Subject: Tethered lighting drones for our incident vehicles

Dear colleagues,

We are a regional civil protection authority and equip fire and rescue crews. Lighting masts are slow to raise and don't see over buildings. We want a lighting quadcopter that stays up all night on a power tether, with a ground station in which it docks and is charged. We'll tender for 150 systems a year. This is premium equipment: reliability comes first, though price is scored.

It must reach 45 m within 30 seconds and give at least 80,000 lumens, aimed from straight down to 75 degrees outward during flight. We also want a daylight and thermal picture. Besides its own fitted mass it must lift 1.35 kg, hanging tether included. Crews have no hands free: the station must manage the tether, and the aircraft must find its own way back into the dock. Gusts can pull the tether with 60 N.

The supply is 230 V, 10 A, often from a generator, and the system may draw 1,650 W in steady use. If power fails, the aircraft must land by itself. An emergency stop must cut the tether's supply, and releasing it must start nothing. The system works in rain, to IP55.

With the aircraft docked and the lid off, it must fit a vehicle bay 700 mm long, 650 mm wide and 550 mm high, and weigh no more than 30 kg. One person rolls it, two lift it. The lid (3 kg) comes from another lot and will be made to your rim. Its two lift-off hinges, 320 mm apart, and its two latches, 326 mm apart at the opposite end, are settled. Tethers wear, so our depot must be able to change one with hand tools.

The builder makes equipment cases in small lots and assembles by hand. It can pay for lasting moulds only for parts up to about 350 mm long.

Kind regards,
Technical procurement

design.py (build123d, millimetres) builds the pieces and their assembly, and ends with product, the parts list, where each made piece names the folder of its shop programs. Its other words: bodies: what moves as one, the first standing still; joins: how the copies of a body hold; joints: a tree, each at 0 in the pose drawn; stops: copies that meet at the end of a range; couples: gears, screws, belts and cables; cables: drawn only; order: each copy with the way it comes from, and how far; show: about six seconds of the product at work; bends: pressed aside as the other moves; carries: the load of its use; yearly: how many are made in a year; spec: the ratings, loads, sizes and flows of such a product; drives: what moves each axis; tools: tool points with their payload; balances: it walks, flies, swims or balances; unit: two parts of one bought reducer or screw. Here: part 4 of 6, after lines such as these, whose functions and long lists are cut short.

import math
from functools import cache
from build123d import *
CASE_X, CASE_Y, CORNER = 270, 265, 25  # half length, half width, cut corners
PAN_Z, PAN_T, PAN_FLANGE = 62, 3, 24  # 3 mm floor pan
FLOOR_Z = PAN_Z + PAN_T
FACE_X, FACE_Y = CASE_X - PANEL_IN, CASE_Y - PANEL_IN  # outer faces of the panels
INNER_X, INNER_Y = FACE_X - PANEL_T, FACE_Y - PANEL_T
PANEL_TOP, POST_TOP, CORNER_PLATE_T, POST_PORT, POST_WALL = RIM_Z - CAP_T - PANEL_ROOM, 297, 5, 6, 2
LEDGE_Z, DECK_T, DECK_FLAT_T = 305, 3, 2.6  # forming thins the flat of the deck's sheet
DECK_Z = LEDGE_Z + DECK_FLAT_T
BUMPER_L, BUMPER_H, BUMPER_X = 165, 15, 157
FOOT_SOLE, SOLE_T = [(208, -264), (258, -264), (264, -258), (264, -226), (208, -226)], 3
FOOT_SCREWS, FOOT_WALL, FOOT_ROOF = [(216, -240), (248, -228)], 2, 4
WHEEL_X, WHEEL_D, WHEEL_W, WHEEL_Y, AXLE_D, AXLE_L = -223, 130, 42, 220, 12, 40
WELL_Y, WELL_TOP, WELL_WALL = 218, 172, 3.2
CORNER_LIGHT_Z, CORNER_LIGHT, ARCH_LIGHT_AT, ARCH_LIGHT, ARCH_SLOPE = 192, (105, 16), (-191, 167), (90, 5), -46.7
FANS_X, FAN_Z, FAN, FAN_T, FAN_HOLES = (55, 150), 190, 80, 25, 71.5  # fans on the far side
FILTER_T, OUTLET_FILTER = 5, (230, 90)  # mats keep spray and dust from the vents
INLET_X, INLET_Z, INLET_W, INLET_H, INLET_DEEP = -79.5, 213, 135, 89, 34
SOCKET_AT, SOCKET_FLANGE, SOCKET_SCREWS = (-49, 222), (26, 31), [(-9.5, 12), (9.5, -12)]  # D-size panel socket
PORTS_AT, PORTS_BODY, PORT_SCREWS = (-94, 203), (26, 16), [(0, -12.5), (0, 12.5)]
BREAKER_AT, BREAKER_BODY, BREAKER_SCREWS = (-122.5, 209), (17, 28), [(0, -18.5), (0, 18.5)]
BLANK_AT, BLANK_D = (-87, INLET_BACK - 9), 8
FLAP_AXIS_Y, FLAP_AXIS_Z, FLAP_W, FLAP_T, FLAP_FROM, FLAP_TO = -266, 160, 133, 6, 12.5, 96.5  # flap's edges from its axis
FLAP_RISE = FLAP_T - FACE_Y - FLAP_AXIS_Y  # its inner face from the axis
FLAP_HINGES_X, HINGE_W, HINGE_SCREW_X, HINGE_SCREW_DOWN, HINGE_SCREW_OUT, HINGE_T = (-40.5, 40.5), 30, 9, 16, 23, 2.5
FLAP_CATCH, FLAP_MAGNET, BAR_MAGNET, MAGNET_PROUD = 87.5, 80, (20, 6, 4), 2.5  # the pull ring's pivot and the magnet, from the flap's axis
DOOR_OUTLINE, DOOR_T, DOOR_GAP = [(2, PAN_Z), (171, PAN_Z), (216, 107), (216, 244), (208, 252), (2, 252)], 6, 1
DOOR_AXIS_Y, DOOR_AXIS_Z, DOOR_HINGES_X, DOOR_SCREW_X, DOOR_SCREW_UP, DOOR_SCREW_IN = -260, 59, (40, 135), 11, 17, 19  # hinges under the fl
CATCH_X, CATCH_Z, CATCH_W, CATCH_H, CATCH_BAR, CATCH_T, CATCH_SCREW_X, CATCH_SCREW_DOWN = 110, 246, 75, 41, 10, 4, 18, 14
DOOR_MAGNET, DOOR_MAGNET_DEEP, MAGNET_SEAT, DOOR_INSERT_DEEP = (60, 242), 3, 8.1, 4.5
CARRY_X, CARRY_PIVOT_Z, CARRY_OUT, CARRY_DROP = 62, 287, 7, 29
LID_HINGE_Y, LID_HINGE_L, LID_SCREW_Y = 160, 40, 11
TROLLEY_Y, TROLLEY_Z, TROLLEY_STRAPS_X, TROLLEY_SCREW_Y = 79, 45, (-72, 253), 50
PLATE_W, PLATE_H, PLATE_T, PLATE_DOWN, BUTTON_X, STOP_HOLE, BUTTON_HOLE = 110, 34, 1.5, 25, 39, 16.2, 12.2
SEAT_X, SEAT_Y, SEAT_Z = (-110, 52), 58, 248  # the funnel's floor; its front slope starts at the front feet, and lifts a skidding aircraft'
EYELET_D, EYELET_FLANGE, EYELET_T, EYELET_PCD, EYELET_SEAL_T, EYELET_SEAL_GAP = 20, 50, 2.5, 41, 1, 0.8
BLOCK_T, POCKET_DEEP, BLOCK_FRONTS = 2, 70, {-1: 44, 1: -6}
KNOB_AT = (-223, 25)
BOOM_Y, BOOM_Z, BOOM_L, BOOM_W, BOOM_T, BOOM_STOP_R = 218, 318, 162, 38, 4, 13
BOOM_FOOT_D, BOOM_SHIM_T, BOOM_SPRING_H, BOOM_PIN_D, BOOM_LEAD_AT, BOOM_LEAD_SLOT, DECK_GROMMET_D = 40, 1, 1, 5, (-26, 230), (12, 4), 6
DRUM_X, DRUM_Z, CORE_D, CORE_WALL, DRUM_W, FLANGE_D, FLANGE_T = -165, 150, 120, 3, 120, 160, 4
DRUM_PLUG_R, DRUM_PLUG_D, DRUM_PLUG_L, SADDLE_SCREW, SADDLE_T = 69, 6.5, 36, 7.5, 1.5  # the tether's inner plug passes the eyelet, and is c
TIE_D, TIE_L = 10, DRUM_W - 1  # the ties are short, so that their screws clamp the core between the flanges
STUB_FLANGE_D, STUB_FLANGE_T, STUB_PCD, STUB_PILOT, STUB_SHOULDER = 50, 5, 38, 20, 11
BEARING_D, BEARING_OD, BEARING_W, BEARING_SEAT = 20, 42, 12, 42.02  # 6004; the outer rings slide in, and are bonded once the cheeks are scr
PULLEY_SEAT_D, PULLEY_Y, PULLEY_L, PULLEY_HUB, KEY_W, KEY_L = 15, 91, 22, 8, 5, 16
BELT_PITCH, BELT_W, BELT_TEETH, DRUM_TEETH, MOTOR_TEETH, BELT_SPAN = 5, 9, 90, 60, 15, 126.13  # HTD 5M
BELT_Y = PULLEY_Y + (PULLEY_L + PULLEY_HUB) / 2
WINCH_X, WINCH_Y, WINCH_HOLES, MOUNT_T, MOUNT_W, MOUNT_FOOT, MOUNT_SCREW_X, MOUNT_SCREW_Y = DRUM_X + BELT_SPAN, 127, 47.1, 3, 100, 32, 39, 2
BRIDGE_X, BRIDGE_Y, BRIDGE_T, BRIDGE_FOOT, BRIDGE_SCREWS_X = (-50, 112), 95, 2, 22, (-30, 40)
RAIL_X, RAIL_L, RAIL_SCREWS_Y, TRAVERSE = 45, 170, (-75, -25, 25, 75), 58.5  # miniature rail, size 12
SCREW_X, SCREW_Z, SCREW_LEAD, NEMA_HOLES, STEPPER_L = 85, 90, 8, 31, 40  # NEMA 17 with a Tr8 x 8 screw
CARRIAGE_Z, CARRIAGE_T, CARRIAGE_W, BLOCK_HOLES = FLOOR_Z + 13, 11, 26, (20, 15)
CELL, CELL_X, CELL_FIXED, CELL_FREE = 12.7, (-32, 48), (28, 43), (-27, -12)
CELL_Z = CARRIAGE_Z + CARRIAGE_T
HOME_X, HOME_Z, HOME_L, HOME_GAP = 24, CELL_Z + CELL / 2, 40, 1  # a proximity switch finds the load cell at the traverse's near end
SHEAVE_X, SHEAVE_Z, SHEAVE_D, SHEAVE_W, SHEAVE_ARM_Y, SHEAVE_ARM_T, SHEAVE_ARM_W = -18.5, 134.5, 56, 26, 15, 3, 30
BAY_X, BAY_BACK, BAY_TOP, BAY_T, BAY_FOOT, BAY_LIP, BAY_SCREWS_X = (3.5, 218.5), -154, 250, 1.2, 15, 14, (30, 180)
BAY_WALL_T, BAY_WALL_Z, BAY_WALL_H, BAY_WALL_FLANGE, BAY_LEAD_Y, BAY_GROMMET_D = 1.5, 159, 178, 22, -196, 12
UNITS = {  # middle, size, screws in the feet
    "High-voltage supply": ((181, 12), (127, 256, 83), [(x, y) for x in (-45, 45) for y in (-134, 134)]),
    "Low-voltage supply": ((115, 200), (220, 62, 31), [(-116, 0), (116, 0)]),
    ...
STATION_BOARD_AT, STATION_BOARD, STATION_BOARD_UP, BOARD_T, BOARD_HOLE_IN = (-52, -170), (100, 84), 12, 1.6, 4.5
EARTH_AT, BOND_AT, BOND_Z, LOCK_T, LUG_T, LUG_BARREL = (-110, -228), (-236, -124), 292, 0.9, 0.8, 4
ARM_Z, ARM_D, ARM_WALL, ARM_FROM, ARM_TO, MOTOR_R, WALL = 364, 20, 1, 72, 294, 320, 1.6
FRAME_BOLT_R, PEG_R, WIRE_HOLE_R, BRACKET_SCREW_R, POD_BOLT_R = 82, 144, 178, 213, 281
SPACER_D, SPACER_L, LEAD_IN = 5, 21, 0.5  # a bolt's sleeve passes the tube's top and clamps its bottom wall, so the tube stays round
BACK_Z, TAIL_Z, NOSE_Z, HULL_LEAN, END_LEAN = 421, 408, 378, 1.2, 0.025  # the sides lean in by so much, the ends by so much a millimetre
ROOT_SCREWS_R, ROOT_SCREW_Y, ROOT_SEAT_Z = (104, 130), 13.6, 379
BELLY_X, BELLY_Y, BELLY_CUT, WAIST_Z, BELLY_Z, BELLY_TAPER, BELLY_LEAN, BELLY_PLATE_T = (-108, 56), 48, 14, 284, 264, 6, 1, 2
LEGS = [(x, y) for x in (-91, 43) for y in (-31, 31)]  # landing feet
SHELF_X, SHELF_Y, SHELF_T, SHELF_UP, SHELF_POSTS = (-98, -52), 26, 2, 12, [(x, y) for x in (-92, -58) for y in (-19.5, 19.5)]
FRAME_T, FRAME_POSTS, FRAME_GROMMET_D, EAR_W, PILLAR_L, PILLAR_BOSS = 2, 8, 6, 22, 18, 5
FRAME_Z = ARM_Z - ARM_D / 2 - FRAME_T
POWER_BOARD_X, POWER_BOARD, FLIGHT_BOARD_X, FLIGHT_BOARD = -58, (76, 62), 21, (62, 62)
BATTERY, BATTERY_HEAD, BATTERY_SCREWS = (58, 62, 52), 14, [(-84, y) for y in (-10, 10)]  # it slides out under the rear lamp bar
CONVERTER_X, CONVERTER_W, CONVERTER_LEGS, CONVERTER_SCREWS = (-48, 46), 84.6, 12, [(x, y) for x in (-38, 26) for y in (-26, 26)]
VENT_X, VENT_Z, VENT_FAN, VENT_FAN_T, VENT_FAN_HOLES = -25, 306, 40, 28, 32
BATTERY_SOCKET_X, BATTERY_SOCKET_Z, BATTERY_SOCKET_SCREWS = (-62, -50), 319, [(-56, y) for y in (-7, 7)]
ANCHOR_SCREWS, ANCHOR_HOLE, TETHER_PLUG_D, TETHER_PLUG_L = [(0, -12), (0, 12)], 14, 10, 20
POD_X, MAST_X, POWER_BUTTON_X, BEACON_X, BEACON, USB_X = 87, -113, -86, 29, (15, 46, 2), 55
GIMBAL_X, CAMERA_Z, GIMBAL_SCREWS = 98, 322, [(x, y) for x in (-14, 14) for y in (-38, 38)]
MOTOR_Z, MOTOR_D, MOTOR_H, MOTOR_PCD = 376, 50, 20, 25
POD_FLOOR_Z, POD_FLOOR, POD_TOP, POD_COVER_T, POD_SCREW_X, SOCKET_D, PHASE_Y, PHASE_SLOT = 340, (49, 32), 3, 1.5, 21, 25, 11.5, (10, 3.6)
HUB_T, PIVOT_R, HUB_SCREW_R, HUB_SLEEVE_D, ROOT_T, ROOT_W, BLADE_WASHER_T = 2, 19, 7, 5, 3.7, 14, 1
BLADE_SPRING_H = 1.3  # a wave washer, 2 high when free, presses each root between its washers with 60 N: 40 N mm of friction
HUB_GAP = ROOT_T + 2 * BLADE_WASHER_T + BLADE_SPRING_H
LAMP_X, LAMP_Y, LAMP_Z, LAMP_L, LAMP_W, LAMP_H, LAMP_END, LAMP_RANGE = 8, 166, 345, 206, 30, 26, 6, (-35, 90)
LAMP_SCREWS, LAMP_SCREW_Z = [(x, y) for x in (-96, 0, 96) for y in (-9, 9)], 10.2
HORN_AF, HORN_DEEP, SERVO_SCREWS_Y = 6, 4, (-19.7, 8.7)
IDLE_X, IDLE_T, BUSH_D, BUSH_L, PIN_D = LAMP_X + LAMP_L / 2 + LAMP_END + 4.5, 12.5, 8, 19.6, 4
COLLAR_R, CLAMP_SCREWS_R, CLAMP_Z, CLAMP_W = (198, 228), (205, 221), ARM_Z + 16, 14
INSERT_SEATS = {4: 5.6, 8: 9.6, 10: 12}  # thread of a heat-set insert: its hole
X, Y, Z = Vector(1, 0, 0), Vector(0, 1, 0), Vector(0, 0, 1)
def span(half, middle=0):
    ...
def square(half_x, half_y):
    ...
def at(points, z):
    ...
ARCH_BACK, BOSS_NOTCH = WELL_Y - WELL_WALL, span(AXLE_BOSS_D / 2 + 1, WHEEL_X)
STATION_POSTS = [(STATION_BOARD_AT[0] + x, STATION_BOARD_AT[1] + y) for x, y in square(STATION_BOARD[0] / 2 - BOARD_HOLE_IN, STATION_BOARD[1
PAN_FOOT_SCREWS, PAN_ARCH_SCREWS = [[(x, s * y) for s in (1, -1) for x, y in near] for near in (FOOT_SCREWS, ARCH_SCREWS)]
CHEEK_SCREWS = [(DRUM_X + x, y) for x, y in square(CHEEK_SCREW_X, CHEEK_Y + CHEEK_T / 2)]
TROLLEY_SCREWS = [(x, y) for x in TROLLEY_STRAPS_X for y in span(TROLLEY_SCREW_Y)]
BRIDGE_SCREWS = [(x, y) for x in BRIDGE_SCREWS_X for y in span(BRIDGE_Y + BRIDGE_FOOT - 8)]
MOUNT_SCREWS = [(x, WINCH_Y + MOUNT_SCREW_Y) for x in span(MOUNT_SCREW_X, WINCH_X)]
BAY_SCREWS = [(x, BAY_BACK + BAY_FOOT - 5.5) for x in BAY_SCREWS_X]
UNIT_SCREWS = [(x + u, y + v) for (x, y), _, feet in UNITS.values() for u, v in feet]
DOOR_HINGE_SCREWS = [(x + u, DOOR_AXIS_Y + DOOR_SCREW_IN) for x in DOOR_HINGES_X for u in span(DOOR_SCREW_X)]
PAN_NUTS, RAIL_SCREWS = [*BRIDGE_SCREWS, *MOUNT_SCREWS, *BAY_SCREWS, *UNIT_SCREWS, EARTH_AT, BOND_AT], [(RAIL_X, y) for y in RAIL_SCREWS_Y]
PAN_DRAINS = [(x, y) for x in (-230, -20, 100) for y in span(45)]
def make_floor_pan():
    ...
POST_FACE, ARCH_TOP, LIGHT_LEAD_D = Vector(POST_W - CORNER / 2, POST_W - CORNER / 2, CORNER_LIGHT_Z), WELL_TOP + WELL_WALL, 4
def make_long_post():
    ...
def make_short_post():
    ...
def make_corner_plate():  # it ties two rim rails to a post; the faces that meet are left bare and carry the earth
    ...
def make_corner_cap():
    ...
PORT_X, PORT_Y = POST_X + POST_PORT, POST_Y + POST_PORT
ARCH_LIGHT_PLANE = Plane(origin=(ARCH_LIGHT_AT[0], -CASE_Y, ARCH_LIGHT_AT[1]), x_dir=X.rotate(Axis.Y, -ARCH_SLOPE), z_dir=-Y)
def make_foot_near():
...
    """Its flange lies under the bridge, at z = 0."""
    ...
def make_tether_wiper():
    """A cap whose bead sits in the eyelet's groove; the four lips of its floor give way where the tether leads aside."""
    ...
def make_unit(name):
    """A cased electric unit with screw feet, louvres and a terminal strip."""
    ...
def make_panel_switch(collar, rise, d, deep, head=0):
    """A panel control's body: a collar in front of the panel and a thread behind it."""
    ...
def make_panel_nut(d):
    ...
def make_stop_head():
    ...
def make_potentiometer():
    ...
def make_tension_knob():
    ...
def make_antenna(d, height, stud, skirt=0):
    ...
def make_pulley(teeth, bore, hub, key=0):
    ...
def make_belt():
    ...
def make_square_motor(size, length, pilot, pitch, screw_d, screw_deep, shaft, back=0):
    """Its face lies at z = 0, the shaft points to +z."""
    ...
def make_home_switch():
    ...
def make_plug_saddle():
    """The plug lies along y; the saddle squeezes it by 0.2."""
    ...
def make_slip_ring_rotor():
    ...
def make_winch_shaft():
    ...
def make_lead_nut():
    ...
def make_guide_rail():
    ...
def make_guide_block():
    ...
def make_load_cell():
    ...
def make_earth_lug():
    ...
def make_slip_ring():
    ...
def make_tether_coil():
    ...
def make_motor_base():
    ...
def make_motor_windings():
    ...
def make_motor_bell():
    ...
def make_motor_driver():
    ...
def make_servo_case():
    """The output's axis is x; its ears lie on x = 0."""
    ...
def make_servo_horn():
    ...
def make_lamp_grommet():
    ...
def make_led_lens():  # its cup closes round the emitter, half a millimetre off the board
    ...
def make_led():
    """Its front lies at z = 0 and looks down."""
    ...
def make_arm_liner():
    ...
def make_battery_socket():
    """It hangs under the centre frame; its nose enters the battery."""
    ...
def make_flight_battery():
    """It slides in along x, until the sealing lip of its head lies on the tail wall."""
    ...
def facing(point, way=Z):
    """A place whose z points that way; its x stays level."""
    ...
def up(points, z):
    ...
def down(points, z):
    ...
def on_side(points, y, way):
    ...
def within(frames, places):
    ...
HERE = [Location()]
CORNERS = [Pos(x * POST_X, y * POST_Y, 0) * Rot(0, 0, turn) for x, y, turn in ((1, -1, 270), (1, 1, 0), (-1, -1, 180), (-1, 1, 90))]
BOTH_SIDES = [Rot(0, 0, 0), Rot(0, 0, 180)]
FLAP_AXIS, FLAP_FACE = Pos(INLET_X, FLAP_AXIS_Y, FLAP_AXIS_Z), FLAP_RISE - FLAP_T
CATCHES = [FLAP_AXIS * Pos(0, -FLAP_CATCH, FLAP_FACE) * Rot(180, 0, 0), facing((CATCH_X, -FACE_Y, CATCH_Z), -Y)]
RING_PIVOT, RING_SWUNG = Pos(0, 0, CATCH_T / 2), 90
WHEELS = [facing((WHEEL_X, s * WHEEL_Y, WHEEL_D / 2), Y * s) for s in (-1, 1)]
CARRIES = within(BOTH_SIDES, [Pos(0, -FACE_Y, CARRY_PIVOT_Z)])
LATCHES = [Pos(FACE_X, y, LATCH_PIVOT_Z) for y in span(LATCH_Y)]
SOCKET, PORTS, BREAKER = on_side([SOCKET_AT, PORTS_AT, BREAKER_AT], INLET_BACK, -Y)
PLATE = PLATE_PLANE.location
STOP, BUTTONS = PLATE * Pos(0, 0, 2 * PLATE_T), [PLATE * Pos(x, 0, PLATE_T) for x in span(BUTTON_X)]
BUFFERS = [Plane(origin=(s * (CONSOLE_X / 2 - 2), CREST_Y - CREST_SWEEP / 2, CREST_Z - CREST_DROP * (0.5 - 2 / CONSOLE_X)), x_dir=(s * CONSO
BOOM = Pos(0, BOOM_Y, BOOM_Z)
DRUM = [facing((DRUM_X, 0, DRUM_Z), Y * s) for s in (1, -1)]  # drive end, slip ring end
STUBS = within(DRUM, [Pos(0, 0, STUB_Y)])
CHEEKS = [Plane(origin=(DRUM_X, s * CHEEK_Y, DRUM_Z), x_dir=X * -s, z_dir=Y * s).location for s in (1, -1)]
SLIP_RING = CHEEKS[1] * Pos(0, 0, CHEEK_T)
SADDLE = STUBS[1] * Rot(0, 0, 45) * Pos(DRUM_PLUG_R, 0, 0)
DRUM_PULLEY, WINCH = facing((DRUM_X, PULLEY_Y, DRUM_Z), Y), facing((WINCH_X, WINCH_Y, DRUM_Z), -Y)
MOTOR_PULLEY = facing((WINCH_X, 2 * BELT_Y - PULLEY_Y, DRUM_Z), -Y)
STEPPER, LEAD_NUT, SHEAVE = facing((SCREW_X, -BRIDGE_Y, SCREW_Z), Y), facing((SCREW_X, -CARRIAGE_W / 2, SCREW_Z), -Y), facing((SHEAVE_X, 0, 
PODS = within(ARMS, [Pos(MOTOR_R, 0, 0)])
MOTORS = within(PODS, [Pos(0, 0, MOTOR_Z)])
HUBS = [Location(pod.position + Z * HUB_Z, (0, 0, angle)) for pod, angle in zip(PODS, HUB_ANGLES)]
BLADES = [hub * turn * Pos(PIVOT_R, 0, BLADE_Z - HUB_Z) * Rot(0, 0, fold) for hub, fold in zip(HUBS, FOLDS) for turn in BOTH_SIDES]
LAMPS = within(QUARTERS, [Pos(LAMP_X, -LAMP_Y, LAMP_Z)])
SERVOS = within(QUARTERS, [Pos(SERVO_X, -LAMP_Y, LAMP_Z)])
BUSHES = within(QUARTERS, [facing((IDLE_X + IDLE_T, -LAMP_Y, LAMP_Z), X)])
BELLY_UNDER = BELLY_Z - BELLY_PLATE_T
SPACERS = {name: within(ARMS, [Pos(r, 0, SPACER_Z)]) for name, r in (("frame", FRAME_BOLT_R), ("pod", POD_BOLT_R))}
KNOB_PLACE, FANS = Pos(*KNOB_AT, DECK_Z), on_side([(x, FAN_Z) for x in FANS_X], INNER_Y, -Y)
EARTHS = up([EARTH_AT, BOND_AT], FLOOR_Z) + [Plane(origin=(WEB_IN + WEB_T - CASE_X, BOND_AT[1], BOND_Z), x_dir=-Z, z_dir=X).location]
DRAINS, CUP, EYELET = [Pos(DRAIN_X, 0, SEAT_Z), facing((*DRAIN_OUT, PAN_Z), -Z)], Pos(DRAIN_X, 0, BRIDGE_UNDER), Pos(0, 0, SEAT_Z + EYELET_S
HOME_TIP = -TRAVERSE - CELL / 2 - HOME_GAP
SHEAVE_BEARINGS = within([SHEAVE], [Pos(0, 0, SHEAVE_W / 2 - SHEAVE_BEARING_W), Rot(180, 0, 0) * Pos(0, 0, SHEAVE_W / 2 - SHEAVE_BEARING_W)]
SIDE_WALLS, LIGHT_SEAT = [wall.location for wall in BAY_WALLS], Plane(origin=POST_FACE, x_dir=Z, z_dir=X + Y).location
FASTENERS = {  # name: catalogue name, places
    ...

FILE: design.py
    "Arch screw": ("ISO7380 M4x8", [facing((x, y, PAN_Z - WELL_WALL + (ARCH_BACK - abs(y)) * ARCH_SLOPE_IN), -Z) for x, y in PAN_ARCH_SCREWS]),
    "Post screw": ("ISO4762 M4x14", down([(PORT_X, y) for y in span(PORT_Y)], PAN_Z - FOOT_ROOF) + down([(-PORT_X, y) for y in span(PORT_Y)], ROOF_SEAT_Z)),
    "Plate screw": ("ISO7380 M4x14", within(CORNERS, [Pos(POST_PORT, POST_PORT, POST_TOP + CORNER_PLATE_T)])),
    "Trolley screw": ("ISO7380 M4x12", up(TROLLEY_SCREWS, FLOOR_Z)),
    "Unit screw": ("ISO7380 M4x8", up(UNIT_SCREWS, FLOOR_Z + 2)),
    "Earth screw": ("ISO7380 M4x8", within(EARTHS[:2], [Pos(0, 0, LOCK_T + LUG_T)])),
    "Rim earth screw": ("ISO7380 M4x6", within(EARTHS[2:], [Pos(0, 0, LOCK_T + LUG_T)])),
    "Bay screw": ("ISO7380 M4x8", up(BAY_SCREWS, FLOOR_Z + BAY_T)),
    "Bay wall nut": ("CLINCH M3", within(SIDE_WALLS, [facing(p, Y) for p in BAY_WALL_NUTS])),
    "Bay wall screw": ("ISO7380 M3x6", [facing(p, -Y) for p in BAY_WALL_SCREWS]),
    "Station standoff": ("STANDOFF M3x12", up(STATION_POSTS, PAN_Z)),
    "Station board screw": ("ISO7380 M3x6", up(STATION_POSTS, PAN_Z + STATION_BOARD_UP + BOARD_T)),
    "Fan screw": ("TAPPING 4.8x19", on_side(FAN_SCREWS, FACE_Y, Y)),
    "Carry screw": ("ISO7380 M5x16", within(CARRIES, on_side([(x, z - CARRY_PIVOT_Z) for x, z in CARRY_SCREWS], -7, -Y))),
    "Latch screw": ("ISO7380 M4x12", [facing((FACE_X + 3, y, z), X) for y, z in LATCH_SCREWS]),
    "Lid hinge screw": ("ISO7380 M4x12", [facing((-FACE_X - 4, y, z), -X) for y, z in LID_SCREWS]),
    "Socket screw": ("TAPPING 2.9x9.5", within([SOCKET], up(SOCKET_SCREWS, 2.5)) + within([PORTS], up(PORT_SCREWS, 1.5)) + within([BREAKER], up(BREAKER_SCREWS, 1.5))),
    "Strike screw": ("TAPPING 2.9x9.5", on_side(STRIKE_SCREWS, STRIKE_Y, -Y)),
    "Leaf screw": ("TAPPING 2.9x13", on_side([(x, FLAP_AXIS_Z - HINGE_SCREW_DOWN) for x in FLAP_HINGE_SCREWS], -FACE_Y - 2.5, -Y)),
    "Flap screw": ("ISO7380 M3x6", within([FLAP_AXIS], down(FLAP_SCREWS, FLAP_FACE))),
    "Flap catch screw": ("ISO7380 M3x10", within([FLAP_AXIS], up(FLAP_CATCH_SCREWS, FLAP_RISE))),
    "Door insert": ("INSERT M3x4", on_side(DOOR_INSERTS, DOOR_T - FACE_Y, Y)),
    "Door screw": ("ISO7380 M3x6", on_side(DOOR_INSERTS, DOOR_T - FACE_Y + 2, Y)),
    "Door catch screw": ("ISO7380 M3x10", on_side(DOOR_CATCH_SCREWS, DOOR_T - FACE_Y, Y)),
    "Door magnet": ("MAGNET 8x3", on_side([DOOR_MAGNET], DOOR_T - FACE_Y - 3, Y)),
    "Door hinge screw": ("ISO7380 M3x8", up(DOOR_HINGE_SCREWS, FLOOR_Z)),
    "Corner screw": ("ISO7380 M4x12", [Pos(x, y, DECK_Z + BLOCK_T * on_block(x, y)) for x, y in CORNER_SCREWS]),
    "Deck screw": ("ISO7380 M3x10", [Pos(x, y, DECK_Z + BLOCK_T * on_block(x, y)) for x, y in DECK_SCREWS]),
    "Eyelet nut": ("CLINCH M3", down(EYELET_SCREWS, BRIDGE_UNDER)),
    "Eyelet screw": ("ISO7380 M3x10", within([EYELET], up(EYELET_SCREWS, EYELET_T))),
    "Boom screw": ("ISO7380 M4x10", down([(x, BOOM_Y + y) for x, y in BOOM_SCREWS], LEDGE_Z)),
    "Boom pin": ("ISO2338 5x14", [Pos(0, BOOM_Y, DECK_Z) * Pos(BOOM_PIN)]),
    "Base antenna nut": ("ISO4035 M8", [BOOM * facing((0, BOOM_L, 0), -Z)]),
    "Tie screw": ("ISO7380 M5x14", within(STUBS, up(TIES, 0))),
    "Stub screw": ("ISO4762 M4x10", within(STUBS, up(STUB_SCREWS, STUB_FLANGE_T))),
    "Cheek screw": ("ISO7380 M5x14", down(CHEEK_SCREWS, PAN_Z)),
    "Slip ring screw": ("ISO7380 M3x10", within([SLIP_RING], up(SLIP_SCREWS, 2.5))),
    "Drum set screw": ("ISO4026 M4x6", [DRUM_PULLEY * facing((PULLEY_SEAT_D / 2 + KEY_W - KEY_DEEP + 6, 0, PULLEY_HUB / 2), X)]),
    "Motor set screw": ("ISO4026 M4x5", [MOTOR_PULLEY * facing((3.5 + 5, 0, PULLEY_HUB / 2), X)]),
    "Winch motor screw": ("ISO4762 M4x10", on_side(WINCH_SCREWS, WINCH_Y - MOUNT_T, -Y)),
    "Mount screw": ("ISO7380 M4x8", up(MOUNT_SCREWS, FLOOR_Z + MOUNT_T)),
    "Bridge screw": ("ISO7380 M4x8", up(BRIDGE_SCREWS, FLOOR_Z + BRIDGE_T)),
    "Leg nut": ("CLINCH M3", down(LEG_SCREWS, LEG_TOP)),
    "Leg screw": ("ISO7380 M3x6", up(LEG_SCREWS, BRIDGE_TOP)),
    "Stepper nut": ("CLINCH M3", on_side(STEPPER_SCREWS, -BRIDGE_IN, Y)),
    "Stepper screw": ("ISO4762 M3x45", on_side(STEPPER_SCREWS, -BRIDGE_Y - STEPPER_L, -Y)),
    "Saddle screw": ("ISO7380 M3x5", within(STUBS[1:], up(SADDLE_SCREWS, SADDLE_T))),
    "Rail screw": ("ISO4762 M3x8", up(RAIL_SCREWS, FLOOR_Z + 3.5)),
    "Carriage screw": ("ISO4762 M3x10", up(CARRIAGE_SCREWS, CARRIAGE_Z + 7)),
    "Nut screw": ("TAPPING 2.9x13", on_side(NUT_SCREWS, -CARRIAGE_W / 2 - 3.5, -Y)),
    "Cell screw": ("ISO4762 M4x20", [Pos(x, 0, CELL_Z + CELL) for x in CELL_FIXED]),
    "Sheave arm screw": ("ISO7380 M4x10", [Pos(x, 0, CELL_Z + CELL + SHEAVE_ARM_T) for x in CELL_FREE]),
    "Sheave screw": ("ISO4762 M5x40", [SHEAVE * Pos(0, 0, SHEAVE_W / 2)]),
    "Sheave nut": ("ISO7040 M5", on_side([(SHEAVE_X, SHEAVE_Z)], SHEAVE_ARM_Y + SHEAVE_ARM_T, Y)),
    "Root insert": ("INSERT M3x6", within(ARMS, up(ROOT_SCREWS, ARM_Z))),
    "Root screw": ("ISO4762 M3x20", within(ARMS, up(ROOT_SCREWS, ROOT_SEAT_Z))),
    "Frame screw": ("ISO7380 M3x6", up(CONVERTER_SCREWS, FRAME_Z + FRAME_T)),
    "Frame nut": ("CLINCH M3", down(FRAME_NUTS, FRAME_Z)),
    "Frame bolt": ("ISO7380 M3x30", within(SPACERS["frame"], [Pos(0, 0, SPACER_L)])),
    "Frame standoff": ("STANDOFF M3x8", up(FRAME_STANDOFFS, FRAME_Z)),
    "Board screw": ("ISO7380 M3x6", up(FRAME_STANDOFFS, FRAME_Z + FRAME_POSTS + BOARD_T)),
    "Battery standoff": ("STANDOFF M3x12", down(SHELF_POSTS, BELLY_Z + SHELF_UP)),
    "Battery screw": ("ISO4762 M3x20", down(BATTERY_SCREWS, BELLY_UNDER)),
    "Belly screw": ("ISO7380 M3x6", down(BELLY_SCREWS, BELLY_UNDER)),
    "Converter screw": ("ISO7380 M3x8", down(CONVERTER_SCREWS, BELLY_UNDER)),
    "Foot screw": ("TAPPING 2.9x16", down(LEGS, BELLY_UNDER - 4)),
    "Anchor nut": ("CLINCH M3", up(ANCHOR_SCREWS, BELLY_Z)),
    "Anchor screw": ("ISO7380 M3x8", down(ANCHOR_SCREWS, BELLY_UNDER - ANCHOR_T)),
    "Battery socket screw": ("ISO7380 M3x6", up(BATTERY_SOCKET_SCREWS, FRAME_Z + FRAME_T)),
    "Vent screw": ("ISO7380 M3x35", on_side(VENT_SCREWS, -CONVERTER_W / 2, -Y)),
    "Roof screw": ("TAPPING 2.2x6.5", up(SERVICE_SCREWS, BACK_Z) + within([RADIO_ROOF.location], up(RADIO_SCREWS, 0))),
    "Gimbal insert": ("INSERT M3x5", down([(GIMBAL_X + x, y) for x, y in GIMBAL_SCREWS], NOSE_Z)),
    "Gimbal screw": ("ISO7380 M3x6", down([(GIMBAL_X + x, y) for x, y in GIMBAL_SCREWS], NOSE_Z - 1.5)),
    "Pod insert": ("INSERT M3x4", within(ARMS, down([(POD_BOLT_R, 0)], ARM_Z - 18))),
    "Pod bolt": ("ISO7380 M3x30", within(SPACERS["pod"], [Pos(0, 0, SPACER_L)])),
    "Motor screw": ("ISO4762 M3x6", within(PODS, down(MOTOR_SCREWS, MOTOR_Z - POD_TOP))),
    "Pod cover screw": ("TAPPING 2.2x6.5", within(PODS, down([(x, 0) for x in span(POD_SCREW_X)], POD_FLOOR_Z - POD_COVER_T))),
    "Hub screw": ("ISO7380 M3x16", within(HUBS, up(HUB_SCREWS, 2 * HUB_T + HUB_GAP))),
    "Blade screw": ("ISO7380 M3x16", within(HUBS, down(PIVOTS, 0))),
    "Blade nut": ("ISO10511 M3", within(HUBS, up(PIVOTS, 2 * HUB_T + HUB_GAP))),
    "Clamp screw": ("ISO4762 M3x20", within(ARMS, on_side([(r, CLAMP_Z) for r in CLAMP_SCREWS_R], CLAMP_W / 2, Y))),
    "Clamp nut": ("ISO10511 M3", within(ARMS, on_side([(r, CLAMP_Z) for r in CLAMP_SCREWS_R], -CLAMP_W / 2, -Y))),
    "Bracket screw": ("TAPPING 2.9x6.5", within(ARMS, [facing(BRACKET_SCREW, -Z)])),
    "Servo screw": ("TAPPING 2.2x9.5", within(SERVOS, [facing((2, y, 0), X) for y in SERVO_SCREWS_Y])),
    "Pivot insert": ("INSERT M3x4", within(LAMPS, [facing((LAMP_L / 2 + LAMP_END, 0, 0), X)])),
    "Lamp screw": ("TAPPING 2.2x19", within(LAMPS, up(LAMP_SCREWS, LAMP_SCREW_Z + SCREW_SEAL_T))),
    "Bush clip": ("DIN6799 6", within(BUSHES, [Pos(0, 0, BUSH_GROOVE_Z[0] + 0.05) * Rot(0, 0, 90)])),
}


def tapped(d, places, way, male=False, pitch=None):
    pitch = pitch or {3: 0.5, 4: 0.7, 5: 0.8, 8: 1.25, 10: 1.5}[d]
    return [{"male": male, "d": d, "pitch": pitch, "from": list(p), "to": list(Vector(p) + way)} for p in places]


def made(material, finish, build, places, **more):
    return build, places, {"folder": build.__name__[5:], "material": material, "finish": finish, **more}


def bought(name, material, finish, grams, build, places, **more):
    return build, places, {"bought": name, "material": material, "finish": finish, "grams": grams, **more}


def insert(d, length, grams, places):
    return bought(f"knurled heat-set insert M{d} x {length}, for a {INSERT_SEATS[d]} mm hole", "brass", "brass", grams, lambda: sleeve(INSERT_SEATS[d], d, (-length, 0)), places, threads=tapped(d, ORIGIN, Z * -length))


ORIGIN = [(0, 0, 0)]
SHEET, BAR, PROFILE, NYLON = "aluminium 5052-H32", "aluminium 6061-T6", "aluminium 6063-T6", "PA6-GF30"
BLACK, WHITE, DARK = "black plastic", "#e6e9ec plastic", "black anodised"
MOTOR, SERVO = "brushless outrunner motor 4308, 360 KV, 24 V 700 W", "sealed servo, metal gears 280:1, 5 V, 0.45 N m"
GIMBAL, TROLLEY = "camera gimbal with three brushless motors, 4K and thermal, 24 V 8 W", "telescopic trolley handle, two stages with detent pins"
E_STOP, BUTTON, KNOB = "mushroom emergency-off button 16 mm, 30 mm head, twist release, 2 NC, 24 V 5 A each", "sealed push button 12 mm, 24 V 2 A", "sealed potentiometer 10k with knob"
PLUG, CATCH, LATCH, CARRY = "locking mains plug IP65, 250 V 16 A", "flush pull ring 75 x 41", "draw latch with loop 52 x 38", "folding carry handle 138"
FLAP_HINGE, DOOR_HINGE = "cranked flap hinge 30 with stop", "concealed drop hinge 30 with stop"
WINCH_MOTOR, STEPPER_MOTOR = "brushless servo motor 57, 24 V 100 W, 0.32 N m, with 1.3 N m spring-applied brake, absolute encoder, driver and brake resistor", "lead screw stepper motor 17 x 40, Tr8 x 8, 180 long, 24 V 1.5 A"
SPACER = "spacer sleeve 5 x 3.2 x 21"
GUIDE, SLIP, FILTER = "profile rail and carriage miniature 12, 170 long", "capsule slip ring, 2 ways, 600 V 10 A", "fan filter 80 x 80 x 5, frame and mat"

PIECES = {  # name: function, places, entry in the parts list
    "Floor pan": made(SHEET, "aluminium", make_floor_pan, HERE),
    "Long post": made(PROFILE, DARK, make_long_post, CORNERS[:2]),
    "Short post": made(PROFILE, DARK, make_short_post, CORNERS[2:]),
    "Corner plate": made(SHEET, DARK, make_corner_plate, within(CORNERS, [Pos(0, 0, POST_TOP)])),
    "Corner cap": made("PA12", BLACK, make_corner_cap, within(CORNERS, [Pos(0, 0, POST_TOP + CORNER_PLATE_T)])),
    "Foot near": made("PA12", BLACK, make_foot_near, HERE),
    "Foot far": made("PA12", BLACK, make_foot_far, HERE),
    "Wheel arch near": made(NYLON, BLACK, make_wheel_arch_near, HERE),
    "Wheel arch far": made(NYLON, BLACK, make_wheel_arch_far, HERE),
    "Foot pad": made("rubber EPDM", "black rubber", make_foot_pad, [Location(), Pos(0, 0, SOLE_T) * Rot(180, 0, 0)]),
    "Inlet panel": made("ASA", WHITE, make_inlet_panel, on_side([(0, 0)], -INNER_Y, -Y)),
    "Fan panel": made("ASA", WHITE, make_fan_panel, on_side([(0, 0)], FACE_Y, -Y)),
    "Handle end panel": made("ASA", WHITE, make_handle_end_panel, [facing((INNER_X, 0, 0), X)]),
    "Wheel end panel": made("ASA", WHITE, make_wheel_end_panel, [facing((-FACE_X, 0, 0), X)]),
    "Outlet filter": made("foam", "#55595e foam", make_outlet_filter, [facing((-INNER_X, 0, FAN_Z), X)]),
    "Fan louvre": made("PA12", BLACK, make_fan_louvre, within(BOTH_SIDES[1:], on_side([(-x, FAN_Z) for x in FANS_X], -FACE_Y, -Y))),
    "Outlet louvre": made("PA12", BLACK, make_outlet_louvre, within(BOTH_SIDES[1:], [facing((FACE_X, y, FAN_Z), X) for y in span(55)])),
    "Drain baffle": made("PA12", BLACK, make_drain_baffle, up(PAN_DRAINS, PAN_Z)),
    "Bumper strip": made("rubber EPDM", "black rubber", make_bumper_strip, within(BOTH_SIDES, on_side([(x, PANEL_TOP - BUMPER_H / 2) for x in span(BUMPER_X)], -FACE_Y, -Y))),
    "Side rail": made(PROFILE, DARK, make_side_rail, within(BOTH_SIDES, [Pos(0, CASE_Y, 0)])),
    "Latch rail": made(PROFILE, DARK, make_latch_rail, [Pos(CASE_X, 0, 0) * Rot(0, 0, -90)]),
    "Hinge rail": made(PROFILE, DARK, make_hinge_rail, [Pos(-CASE_X, 0, 0) * Rot(0, 0, 90)]),
    "Lid hinge": made(PROFILE, DARK, make_lid_hinge, [Pos(-FACE_X, y, 0) * Rot(0, 0, 90) for y in span(LID_HINGE_Y)]),
    "Inlet box": made("PA12", "#a9adb0 plastic", make_inlet_box, HERE),
    "Inlet seal": made("foam", "black rubber", make_inlet_seal, on_side([(0, 0)], SEAL_LEDGE, -Y)),
    "Flap strike": made("galvanised steel DX51D", "zinc steel", make_flap_strike, on_side([(INLET_X, FLAP_AXIS_Z + FLAP_MAGNET)], STRIKE_Y, Y)),
    "Flap": made("ASA", WHITE, make_flap, [FLAP_AXIS * Pos(0, 0, FLAP_FACE)]),
    "Door": made("ASA", WHITE, make_door, on_side([(0, 0)], DOOR_T - FACE_Y, -Y)),
    "Battery bay": made("galvanised steel DX51D", "zinc steel", make_battery_bay, HERE),
    "Bay wall": made(SHEET, "aluminium", make_bay_wall, SIDE_WALLS),
    "Deck": made("ABS", "#1478dc paint", make_deck, HERE),
    "Landing funnel": made("ABS", "#d2361c paint", make_landing_funnel, HERE),
    "Side block right": made("ASA", "#d2361c plastic", make_side_block_right, HERE),
    "Side block left": made("ASA", "#d2361c plastic", make_side_block_left, HERE),
    "Control plate": made(SHEET, DARK, make_control_plate, [PLATE]),
    "Stop guard": made("PA12", "#55595e plastic", make_stop_guard, [PLATE * Pos(0, 0, PLATE_T)]),
    "Buffer strip": made("rubber EPDM", "black rubber", make_buffer_strip, BUFFERS),
    "Tether eyelet": made("acetal (POM)", BLACK, make_tether_eyelet, [EYELET]),
    "Eyelet gasket": made("silicone", "black rubber", make_eyelet_gasket, [Pos(0, 0, SEAT_Z)]),
    "Boom foot": made(BAR, DARK, make_boom_foot, [Pos(0, BOOM_Y, DECK_Z)]),
    "Boom shim": made("acetal (POM)", BLACK, make_boom_shim, [BOOM * Pos(0, 0, -BOOM_SHIM_T)]),
    "Antenna boom": made(BAR, "#6c7076 anodised", make_antenna_boom, [BOOM]),
    "Drum flange": made(SHEET, "aluminium", make_drum_flange, within(DRUM, [Pos(0, 0, DRUM_W / 2)])),
    "Drum core": made(BAR, "aluminium", make_drum_core, DRUM[:1]),
    "Drum tie": made(BAR, "aluminium", make_drum_tie, within(DRUM[:1], up(TIES, (DRUM_W - TIE_L) / 2))),
    "Drive stub": made("stainless steel 303", "stainless steel", make_drive_stub, STUBS[:1]),
    "Hollow stub": made("stainless steel 303", "stainless steel", make_hollow_stub, STUBS[1:]),
    "Winch cheek": made(BAR, "aluminium", make_winch_cheek, CHEEKS),
    "Motor mount": made(SHEET, "aluminium", make_motor_mount, HERE),
    "Bridge": made(SHEET, "aluminium", make_bridge, HERE),
    "Bridge leg": made(SHEET, "aluminium", make_bridge_leg, HERE),
    "Carriage": made("PA12", BLACK, make_carriage, HERE),

    "Sheave arm": made(SHEET, "aluminium", make_sheave_arm, HERE),
    "Sheave": made("acetal (POM)", "white plastic", make_sheave, [SHEAVE]),
    "Station board": made("FR4", "green", make_station_board, up([STATION_BOARD_AT], PAN_Z + STATION_BOARD_UP)),
    "Upper shell": made("PC-ABS", "#39424f plastic", make_upper_shell, HERE),
    "Lower shell": made("PC-ABS", "#262c38 plastic", make_lower_shell, HERE),
    "Chin": made("PA12", "#262c38 plastic", make_chin, HERE),
    "Battery shelf": made(SHEET, "aluminium", make_battery_shelf, [Pos(0, 0, BELLY_Z + SHELF_UP - SHELF_T)]),
    "Belly plate": made(SHEET, DARK, make_belly_plate, [Pos(0, 0, BELLY_UNDER)]),
    "Centre frame": made(SHEET, DARK, make_centre_frame, [Pos(0, 0, FRAME_Z)]),
    "Tether anchor": made("PA12", BLACK, make_tether_anchor, [Pos(0, 0, BELLY_UNDER)]),
    "Power board": made("FR4", "green", make_power_board, [Pos(POWER_BOARD_X, 0, FRAME_Z + FRAME_POSTS)]),
    "Flight board": made("FR4", "green", make_flight_board, [Pos(FLIGHT_BOARD_X, 0, FRAME_Z + FRAME_POSTS)]),
    "Beacon window": made("acrylic", "white plastic", make_beacon_window, [Pos(BEACON_X, 0, BACK_Z)]),
    "Arm tube": made(BAR, "#30343a anodised", make_arm_tube, within(ARMS, [Pos(0, 0, ARM_Z)])),
    "Motor pod": made(NYLON, BLACK, make_motor_pod, PODS),
    "Pod cover": made(SHEET, DARK, make_pod_cover, within(PODS, [Pos(0, 0, POD_FLOOR_Z - POD_COVER_T)])),
    "Hub plate": made(SHEET, DARK, make_hub_plate, within(HUBS, [Location(), Pos(0, 0, HUB_T + HUB_GAP)])),
    "Blade CW": made(NYLON, "#5a5c62 plastic", make_blade_cw, BLADES[0:2] + BLADES[4:6]),
    "Blade CCW": made(NYLON, "#5a5c62 plastic", make_blade_ccw, BLADES[2:4] + BLADES[6:8]),
    "Lamp bracket": made(NYLON, BLACK, make_lamp_bracket, ARMS),
    "Lamp heat sink": made(BAR, DARK, make_lamp_heat_sink, LAMPS),
    "Lamp housing": made(NYLON, BLACK, make_lamp_housing, LAMPS),
    "Lamp gasket": made("silicone", "black rubber", make_lamp_gasket, within(LAMPS, [Pos(0, 0, -GASKET_T)])),
    "Lamp board": made("FR4", "white", make_lamp_board, within(LAMPS, [Rot(180, 0, 0)])),
    "Pivot bush": made("acetal (POM)", BLACK, make_pivot_bush, BUSHES),
    "Duct seal": made("foam", "black rubber", make_duct_seal, [Pos(VENT_X, 0, 0) * turn * DUCT_MOUTH.location for turn in BOTH_SIDES]),
    "Wheel": bought("solid wheel 130 x 42, bore 12, spoked, rubber", "rubber", "black rubber", 360, make_wheel, WHEELS),
    "Axle": bought("shoulder screw 12 x 40, M10", "stainless steel", "stainless steel", 56, lambda: screw(10, 16, 19, 5, 6, shoulder=(AXLE_D, AXLE_L)), within(WHEELS, [Pos(0, 0, WELL_Y + AXLE_L - WHEEL_Y)]), threads=tapped(10, [(0, 0, -AXLE_L)], Z * -16, True)),
    "Axle insert": insert(10, 18, 7, within(WHEELS, [Pos(0, 0, WELL_Y - WHEEL_Y)])),
    "Cell insert": insert(4, 8, 1, [Pos(x, 0, CELL_Z) for x in CELL_FIXED]),
    "Antenna insert": insert(8, 8, 2, [Pos(POD_X, 0, BACK_Z), Pos(MAST_X, 0, TAIL_Z)]),
    "Trolley sleeves": bought(TROLLEY, "aluminium", DARK, 420, make_trolley_sleeves, [Pos(0, 0, TROLLEY_Z)], threads=tapped(4, at(TROLLEY_SCREWS, PAN_Z - TROLLEY_Z), Z * -10)),
    "Trolley tubes": bought(TROLLEY, "aluminium", "#3a3d42 anodised", 190, make_trolley_tubes, [Pos(0, 0, TROLLEY_Z)]),
    "Trolley top tube": bought(TROLLEY, "aluminium", "#3a3d42 anodised", 70, make_trolley_top_tube, up([(0, y) for y in span(TROLLEY_Y)], TROLLEY_Z)),
    "Trolley grip": bought(TROLLEY, "PA6", "#33363b plastic", 70, make_trolley_grip, [Pos(0, 0, TROLLEY_Z)]),
    "Carry mount": bought(CARRY, "PA6-GF30", "#39424f plastic", 6, make_carry_mount, within(CARRIES, [Pos(x, 0, 0) for x in span(CARRY_X)])),
    "Carry handle": bought(CARRY, "PA6-GF30", "#39424f plastic", 36, make_carry_handle, CARRIES),
    "Latch base": bought(LATCH, "zinc", "black paint", 45, make_latch_base, LATCHES),
    "Latch loop": bought(LATCH, "zinc", "black paint", 30, make_latch_loop, LATCHES),
    "Flap hinge leaf": bought(FLAP_HINGE, "zinc", "black paint", 14, make_flap_hinge_leaf, [FLAP_AXIS * Pos(x, 0, 0) for x in FLAP_HINGES_X]),
    "Flap hinge arm": bought(FLAP_HINGE, "zinc", "black paint", 14, make_flap_hinge_arm, [FLAP_AXIS * Pos(x, 0, 0) for x in FLAP_HINGES_X], threads=tapped(3, [(x, -HINGE_SCREW_OUT, FLAP_RISE - HINGE_T) for x in span(HINGE_SCREW_X)], Z * HINGE_T)),
    "Door hinge leaf": bought(DOOR_HINGE, "zinc", "black paint", 15, make_door_hinge_leaf, up([(x, DOOR_AXIS_Y) for x in DOOR_HINGES_X], DOOR_AXIS_Z), threads=tapped(3, [(x, DOOR_SCREW_IN, 3) for x in span(DOOR_SCREW_X)], Z * -5)),
    "Door hinge arm": bought(DOOR_HINGE, "zinc", "black paint", 14, make_door_hinge_arm, up([(x, DOOR_AXIS_Y) for x in DOOR_HINGES_X], DOOR_AXIS_Z)),
    "Catch base": bought(CATCH, "PA6", WHITE, 9, make_catch_base, CATCHES, threads=tapped(3, [(x, -CATCH_SCREW_DOWN, 0) for x in span(CATCH_SCREW_X)], Z * (CATCH_T + 0.6))),
    "Pull ring": bought(CATCH, "PA6", WHITE, 6, make_pull_ring, [CATCHES[0] * RING_PIVOT * Rot(-RING_SWUNG, 0, 0) * RING_PIVOT.inverse(), CATCHES[1]]),
    "Mains socket": bought("locking mains inlet IP65, 250 V 16 A", "PA6", BLACK, 22, make_mains_socket, [SOCKET]),
    "Mains plug": bought(PLUG, "PA6", "#e8c612 plastic", 35, make_mains_plug, [SOCKET]),
    "Plug nut": bought(PLUG, "PA6", BLACK, 8, make_plug_nut, [SOCKET]),
    "Data ports": bought("sealed panel coupler RJ45 and USB-A, IP65", "PA6", "#c9cccf plastic", 20, make_data_ports, [PORTS]),
    "Mains breaker": bought("two-pole rocker circuit breaker 230 V 10 A, IP65", "PA6", WHITE, 35, make_mains_breaker, [BREAKER]),
    "Blanking plug": bought("blind rubber grommet for an 8 mm hole, 2 mm panel", "rubber", "black rubber", 0.4, lambda: make_grommet(BLANK_D, 2, 0, 1.2), up([BLANK_AT], INLET_SILL), flexible=True),
    "Flap magnet": bought("neodymium block magnet 20 x 6 x 4, N42, 30 N on steel", "neodymium", "#3a3d42 paint", 3.6, make_bar_magnet, [FLAP_AXIS * Pos(0, -FLAP_MAGNET, FLAP_RISE - MAGNET_DEEP)]),
    "Door seal": bought("self-adhesive closed-cell EPDM foam tape 4 x 1.5, 0.6 m", "foam", "black rubber", 1, make_door_seal, on_side([(0, 0)], -INNER_Y, -Y)),
    "Corner light": bought("green LED status bar 105 x 16, 24 V 1 W", "PC", "#3cf59a plastic", 6, lambda: light_bar(CORNER_LIGHT, 2), within(CORNERS[:2], [LIGHT_SEAT])),
    "Arch light": bought("green LED status strip 90 x 5, 24 V 0.5 W", "PC", "#3cf59a plastic", 2, lambda: light_bar(ARCH_LIGHT, 2), [ARCH_LIGHT_PLANE.location, ARCH_LIGHT_PLANE.offset(-2 * CASE_Y - 2).location]),
    "Case fan": bought("axial fan 80 x 80 x 25, 24 V 3 W", "PBT", BLACK, 85, lambda: make_fan(FAN, FAN_T, FAN_HOLES, 3.8), within(FANS, [Pos(0, 0, FILTER_T)])),
    "Filter frame": bought(FILTER, "PBT", BLACK, 7, make_filter_frame, FANS),
    "Filter mat": bought(FILTER, "foam", "#55595e foam", 1, lambda: sleeve(FAN - 4, 0, (0, FILTER_T - 1)), FANS),
    "Deck seal": bought("self-adhesive closed-cell EPDM foam tape 4 x 4, 2 m", "foam", "black rubber", 5, make_deck_seal, HERE),
    "Drain fitting": bought("flanged drain fitting for a 10 mm hole and an 8 mm hose", "ABS", BLACK, 1, make_drain_fitting, DRAINS),
    "Drain cup": bought("flanged drip cup 15 mm for an 8 mm hose", "ABS", BLACK, 2, make_drain_cup, [CUP]),
    "Tether wiper": bought("silicone cap 16 mm with a bead, cross-slit for a 2.8 mm cable", "silicone", "black rubber", 0.5, make_tether_wiper, [EYELET * Pos(0, 0, -EYELET_L)], flexible=True),
    "Deck grommet": bought("rubber grommet, blind, for a 6 mm hole, 2.5 mm panel, pierced for a 2.5 mm cable", "rubber", "black rubber", 0.3, lambda: make_grommet(DECK_GROMMET_D, DECK_FLAT_T, 2.5, 1.5), up([BOOM_LEAD_AT], DECK_Z), flexible=True),
    "Bay grommet": bought("rubber grommet for a 12 mm hole, 12 x 8, 1.5 mm panel", "rubber", "black rubber", 0.9, lambda: make_grommet(BAY_GROMMET_D, BAY_WALL_T, 8, 2), within(SIDE_WALLS, [Pos(0, BAY_LEAD_Y - BAY_WALL_Y, BAY_WALL_T)]), flexible=True),
    "Post sleeve": bought("silicone cable sleeve 4.2 x 2.2 x 25", "silicone", "black rubber", 0.3, lambda: sleeve(LIGHT_LEAD_D + 0.2, 2.2, (-25.5, -0.5)), within(CORNERS[:2], [LIGHT_SEAT]), flexible=True),
    **{name: bought(sold, "steel and electronics", finish, grams, lambda name=name: make_unit(name), up([UNITS[name][0]], FLOOR_Z)) for name, sold, finish, grams in (
        ("High-voltage supply", "enclosed isolated power supply 230 V to 400 V DC 1500 W with fan, output fuse and an insulation monitor that trips it", "aluminium", 2900),
        ("Low-voltage supply", "enclosed power supply 24 V 350 W, 14.6 A, with output diode, DC-good contact and a second output for a charger", "zinc steel", 680),
        ("Mains filter", "mains filter 230 V 10 A", "zinc steel", 200),
        ("Contactor", "two-pole contactor 230 V 20 A, coil 24 V 3 W", "#55595e plastic", 260),
        ("Station battery", "lithium battery pack 22.2 V 52 Wh with charger, fuse, protection and thermistor", "#20242a plastic", 450))},
    "Stop body": bought(E_STOP, "PA6", "chrome", 12, lambda: make_panel_switch(20, 5, 16, 30, 13.2), [STOP], threads=tapped(16, ORIGIN, Z * -22, True, 1)),
    "Stop head": bought(E_STOP, "PA6", "red plastic", 6, make_stop_head, [STOP]),
    "Stop nut": bought("panel nut M16x1", "brass", "nickel", 3, lambda: make_panel_nut(16), [PLATE * facing((0, 0, -DECK_T), -Z)], threads=tapped(16, ORIGIN, Z * 2.5, pitch=1)),
    "Push button": bought(BUTTON, "aluminium", DARK, 8, lambda: make_panel_switch(15, 2, 12, 20), BUTTONS, threads=tapped(12, ORIGIN, Z * -12, True, 0.75)),
    "Power button": bought(BUTTON + ", lit", "PC", "#e9e6c8 plastic", 6, lambda: make_panel_switch(15, 3, 12, 16), [Pos(POWER_BUTTON_X, 0, TAIL_Z)], threads=tapped(12, ORIGIN, Z * -8, True, 0.75)),
    "Button nut": bought("panel nut M12x0.75", "brass", "nickel", 2, lambda: make_panel_nut(12), [PLATE * facing((x, 0, -DECK_T), -Z) for x in span(BUTTON_X)] + down([(POWER_BUTTON_X, 0)], TAIL_Z - WALL), threads=tapped(12, ORIGIN, Z * 2.5, pitch=0.75)),
    "Potentiometer": bought(KNOB, "aluminium", DARK, 8, make_potentiometer, [KNOB_PLACE], threads=tapped(7, ORIGIN, Z * -8, True, 0.75)),
    "Tension knob": bought(KNOB, "aluminium", DARK, 6, make_tension_knob, [KNOB_PLACE]),
    "Knob nut": bought("panel nut M7x0.75", "brass", "nickel", 1, lambda: make_panel_nut(7), down([KNOB_AT], LEDGE_Z), threads=tapped(7, ORIGIN, Z * 2.5, pitch=0.75)),
    "Boom spring": bought("wave spring washer 6.4 x 12, free height 2, 80 N at 1", "stainless spring steel", "stainless steel", 0.3, lambda: sleeve(12, 6.4, (0, BOOM_SPRING_H)), [BOOM * Pos(0, 0, BOOM_T)]),
    "Boom pivot": bought("shoulder screw 6 x 6, M5", "stainless steel", "stainless steel", 5, lambda: screw(5, 8, 12, 3, 3, shoulder=(6, 6)), [BOOM * Pos(0, 0, BOOM_T + BOOM_SPRING_H)], threads=tapped(5, [(0, 0, -6)], Z * -8, True)),
    "Base antenna": bought("RTK base receiver with data and video radio, in a helical antenna 41 x 41, 5 V 4 W", "ASA", "white plastic", 45, lambda: make_antenna(41, 41, 9), [BOOM * Pos(0, BOOM_L, BOOM_T)], threads=tapped(8, ORIGIN, Z * -9, True)),
    "Drum bearing inner": (lambda: sleeve(27, BEARING_D, (0, BEARING_W)), CHEEKS, {"bought": "BEARING 6004"}),
    "Drum bearing outer": (lambda: sleeve(BEARING_OD, 27.1, (0, BEARING_W)), CHEEKS, {"bought": "BEARING 6004"}),
    "Sheave bearing inner": (lambda: sleeve(8.5, 5, (0, SHEAVE_BEARING_W)), SHEAVE_BEARINGS, {"bought": "BEARING 625"}),
    "Sheave bearing outer": (lambda: sleeve(16, 8.6, (0, SHEAVE_BEARING_W)), SHEAVE_BEARINGS, {"bought": "BEARING 625"}),
    "Sheave sleeve": bought("spacer sleeve 8 x 5.2 x 16", "aluminium", "aluminium", 1.3, lambda: sleeve(8, 5.2, span(SHEAVE_W / 2 - SHEAVE_BEARING_W)), [SHEAVE]),
    "Sheave spacer": bought("spacer sleeve 8 x 5.2 x 2", "aluminium", "aluminium", 0.2, lambda: sleeve(8, 5.2, (-SHEAVE_ARM_Y, -SHEAVE_W / 2)), [SHEAVE]),
    "Tether coil": bought("tether cable 2.8 mm, 48 m, aramid core, 600 V 5 A", "cable", "black rubber", 576, make_tether_coil, DRUM[:1]),  # 45 m pay out; five turns stay on and take the pull off the clamped plug
    "Drum grommet": bought("rubber grommet for an 8 mm hole, 8 x 5, 3 mm panel", "rubber", "black rubber", 0.3, lambda: make_tube_grommet(CORE_D, CORE_WALL), [DRUM[0] * Pos(0, 0, TETHER_HOLE_Y)], flexible=True),
    "Key": bought("parallel key DIN 6885 A 5 x 5 x 16", "steel C45", "steel", 3, make_key, [STUBS[0] * Plane(origin=(PULLEY_SEAT_D / 2 - KEY_DEEP, 0, KEY_Z), x_dir=Z, z_dir=X).location]),
    "Drum pulley": bought("timing pulley HTD 5M, 60 teeth, 9 mm belt, bore 15, keyway", "aluminium 6061", "aluminium", 270, lambda: make_pulley(DRUM_TEETH, PULLEY_SEAT_D, 34, KEY_W), [DRUM_PULLEY], threads=tapped(4, [(9.8, 0, PULLEY_HUB / 2)], X * 7.2)),
    "Motor pulley": bought("timing pulley HTD 5M, 15 teeth, 9 mm belt, bore 8", "aluminium 6061", "aluminium", 20, lambda: make_pulley(MOTOR_TEETH, 8.02, 18), [MOTOR_PULLEY], threads=tapped(4, [(4, 0, PULLEY_HUB / 2)], X * 5)),
    "Belt": bought("timing belt HTD 5M, 9 wide, endless, 450 long, 90 teeth", "rubber", "black rubber", 14, make_belt, [facing((DRUM_X, BELT_Y, DRUM_Z), Y)], flexible=True),
    "Winch motor": bought(WINCH_MOTOR, "steel and copper", "black paint", 1430, lambda: make_square_motor(57, 76, 38.1, WINCH_HOLES, 4, 8, 8, 50), [WINCH], threads=tapped(4, at(square(WINCH_HOLES / 2, WINCH_HOLES / 2), 0), Z * -8)),
    "Winch motor shaft": bought(WINCH_MOTOR, "steel", "steel", 20, make_winch_shaft, [WINCH]),
    "Stepper": bought(STEPPER_MOTOR, "steel and copper", "black paint", 260, lambda: make_square_motor(42, STEPPER_L, 22, NEMA_HOLES, 3.4, STEPPER_L, 8), [STEPPER]),
    "Lead screw": bought(STEPPER_MOTOR, "stainless steel", "stainless steel", 80, lambda: sleeve(8, 0, (-25, 180)), [STEPPER]),
    "Lead nut": bought(STEPPER_MOTOR, "brass", "brass", 13, make_lead_nut, [LEAD_NUT]),
    "Guide rail": bought(GUIDE, "stainless steel", "steel", 110, make_guide_rail, [Pos(RAIL_X, 0, FLOOR_Z)]),
    "Guide block": bought(GUIDE, "stainless steel", "steel", 34, make_guide_block, [Pos(RAIL_X, 0, FLOOR_Z)], threads=tapped(3, [(x - RAIL_X, y, 13) for x, y in CARRIAGE_SCREWS], Z * -4)),
    "Load cell": bought("beam load cell 10 kg, 80 x 12.7, 5 V", "aluminium", "aluminium", 28, make_load_cell, [Pos(0, 0, CELL_Z)], threads=tapped(4, [(x, 0, CELL) for x in CELL_FREE], Z * -CELL)),
    "Earth lock washer": bought("spring lock washer M4, DIN 127 B, 4.1 x 7.6 x 0.9", "zinc steel", "zinc steel", 0.2, lambda: sleeve(7.6, 4.1, (0, LOCK_T)), EARTHS),
    "Earth lug": bought("crimp ring terminal M4, 1.5-2.5 mm2", "copper, tinned", "tin", 0.8, make_earth_lug, within(EARTHS, [Pos(0, 0, LOCK_T)])),
    "Slip ring": bought(SLIP, "PA6", BLACK, 45, make_slip_ring, [SLIP_RING]),
    "Slip ring rotor": bought(SLIP, "PA6", "brass", 8, make_slip_ring_rotor, [SLIP_RING]),
    "Rotor sleeve": bought("silicone sleeve 8.2 x 5.8 x 9", "silicone", "black rubber", 0.3, lambda: sleeve(STUB_BORE + 0.2, 5.8, (-10, -1)), [SLIP_RING], flexible=True),  # it turns the rotor and takes up its run-out
    "Drum plug": bought("keyed in-line plug and socket 6.5 x 36, 2 poles, 600 V 5 A, with cable grips", "rubber", "black rubber", 3, lambda: sleeve(DRUM_PLUG_D, 0, span(DRUM_PLUG_L / 2)), [SADDLE * facing((0, 0, DRUM_PLUG_D / 2), Y)]),
    "Plug saddle": bought("saddle clamp for 6.5 mm, two holes M3", "zinc steel", "zinc steel", 2, make_plug_saddle, [SADDLE]),
    "Home switch": bought("inductive proximity switch M8 x 40, 2 mm on aluminium, 24 V", "brass", "nickel", 14, make_home_switch, on_side([(HOME_X, HOME_Z)], HOME_TIP, Y), threads=tapped(8, [(0, 0, -0.4)], Z * (4.4 - HOME_L), True, 1)),
    "Home switch nut": bought("panel nut M8x1", "brass", "nickel", 1, lambda: make_panel_nut(8), on_side([(HOME_X, HOME_Z)], -BRIDGE_IN, Y) + on_side([(HOME_X, HOME_Z)], -BRIDGE_Y, -Y), threads=tapped(8, ORIGIN, Z * 2.5, pitch=1)),
    "Motor base": bought(MOTOR, "aluminium", DARK, 18, make_motor_base, MOTORS, threads=tapped(3, at(MOTOR_SCREWS, 0), Z * 4)),
    "Motor windings": bought(MOTOR, "copper on silicon steel", "copper", 62, make_motor_windings, MOTORS),
    "Motor bearing": bought(MOTOR, "bearing steel", "steel", 2, lambda: sleeve(11, 5, (0, 5)), within(MOTORS, [Pos(0, 0, 0), Pos(0, 0, 9)])),
    "Motor bell": bought(MOTOR, "aluminium, steel and magnets", DARK, 46, make_motor_bell, within(HUBS, [Pos(0, 0, -MOTOR_H)]), threads=tapped(3, at(HUB_SCREWS, MOTOR_H), Z * -4.5)),
    "Motor driver": bought("potted brushless speed controller 24 V 40 A with over-voltage limit", "electronics", "#14321e plastic", 14, make_motor_driver, within(PODS, [Pos(0, 0, POD_FLOOR_Z)])),
    "Hub sleeve": bought("spacer sleeve 5 x 3.2 x 7", "stainless steel", "stainless steel", 0.65, lambda: sleeve(HUB_SLEEVE_D, 3.2, (0, HUB_GAP)), within(HUBS, up(PIVOTS + HUB_SCREWS, HUB_T))),
    "Blade washer": bought("ptfe washer M5, 5.3 x 10 x 1", "PTFE", "white plastic", 0.12, lambda: sleeve(10, 5.3, (0, BLADE_WASHER_T)), within(BLADES, [Pos(0, 0, -ROOT_T / 2 - BLADE_WASHER_T), Pos(0, 0, ROOT_T / 2)])),
    "Blade spring": bought("wave spring washer 5.3 x 10, free height 2, 60 N at 1.3", "stainless spring steel", "stainless steel", 0.15, lambda: sleeve(10, 5.3, (0, BLADE_SPRING_H)), within(BLADES, [Pos(0, 0, ROOT_T / 2 + BLADE_WASHER_T)])),
    "Pod spacer": bought(SPACER, "aluminium", "aluminium", 0.7, lambda: sleeve(SPACER_D, 3.2, (0, SPACER_L)), SPACERS["pod"]),
    "Frame spacer": bought(SPACER, "aluminium", "aluminium", 0.7, lambda: sleeve(SPACER_D, 3.2, (0, SPACER_L)), SPACERS["frame"]),
    "Arm liner": bought("adhesive-lined rubber shrink sleeve 20 x 0.4", "rubber", "black rubber", 1.5, make_arm_liner, within(ARMS, [Pos(0, 0, ARM_Z)])),
    "Arm grommet": bought("rubber grommet for an 8 mm hole, 8 x 5, 1 mm panel", "rubber", "black rubber", 0.2, lambda: make_tube_grommet(ARM_D, ARM_WALL), within(ARMS, [Plane(origin=(WIRE_HOLE_R, 0, ARM_Z), x_dir=-Z, z_dir=X).location]), flexible=True),
    "Frame grommet": bought("rubber grommet for a 6 mm hole, 6 x 4, 2 mm panel", "rubber", "black rubber", 0.2, lambda: make_grommet(FRAME_GROMMET_D, FRAME_T, 4.2, 1), up(FRAME_GROMMETS, FRAME_Z + FRAME_T), flexible=True),
    "Servo": bought(SERVO, "aluminium", DARK, 18, make_servo_case, SERVOS),
    "Servo horn": bought(SERVO, "steel", "steel", 2, make_servo_horn, SERVOS),
    "Pivot pin": bought("shoulder screw 4 x 20, M3", "stainless steel", "stainless steel", 3, lambda: screw(3, 4, 7, 3, 2, shoulder=(PIN_D, BUSH_L + 0.4)), within(BUSHES, [Pos(0, 0, BUSH_FLANGE_T + 0.2)]), threads=tapped(3, [(0, 0, -BUSH_L - 0.4)], Z * -4, True)),
    "Lamp grommet": bought("silicone sealing grommet for a 5 mm hole and a 3 mm cable", "silicone", "black rubber", 0.1, make_lamp_grommet, within(LAMPS, on_side([LEAD_AT], LAMP_W / 2 - 0.15, Y)), flexible=True),
    "Lamp screw seal": bought("bonded seal 2.2 x 4.2 x 0.8, steel ring with a silicone lip", "stainless steel", "stainless steel", 0.05, lambda: sleeve(4.2, 2.2, (0, SCREW_SEAL_T)), within(LAMPS, up(LAMP_SCREWS, LAMP_SCREW_Z))),
    "LED": bought("chip-on-board LED 15.8 x 15.8, white, 5.8 V 4.3 A 25 W, 4000 lm, on thermal paste", "copper", "#f2d94e paint", 0.8, make_led, within(LAMPS, up([(x, 0) for x in LEDS_X], 0))),

    "LED lens": bought("flood lens 20 mm, 90 degrees", "glass", "clear", 4.8, make_led_lens, within(LAMPS, up([(x, 0) for x in LEDS_X], -LAMP_H / 2))),
    "Tether plug": bought("keyed plug 10 x 20, 2 poles, 600 V 5 A", "PA6", BLACK, 2, lambda: sleeve(TETHER_PLUG_D, 0, (0, TETHER_PLUG_L)), [Pos(0, 0, BELLY_UNDER + ANCHOR_SEAT_Z)]),
    "Battery socket": bought("keyed blind-mate battery socket, 2 poles of 60 A and 2 signal contacts", "PA6", BLACK, 9, make_battery_socket, HERE, threads=tapped(3, at(BATTERY_SOCKET_SCREWS, FRAME_Z), Z * -6)),
    "Flight battery": bought("sealed lithium battery pack 22.2 V 4000 mAh 25C with 1 A charger, balancer, remote switch, fuse, protection and thermistor", "cells in a case", "#20242a plastic", 520, make_flight_battery, HERE, threads=tapped(3, at(BATTERY_SCREWS, BELLY_Z + SHELF_UP), Z * 7)),
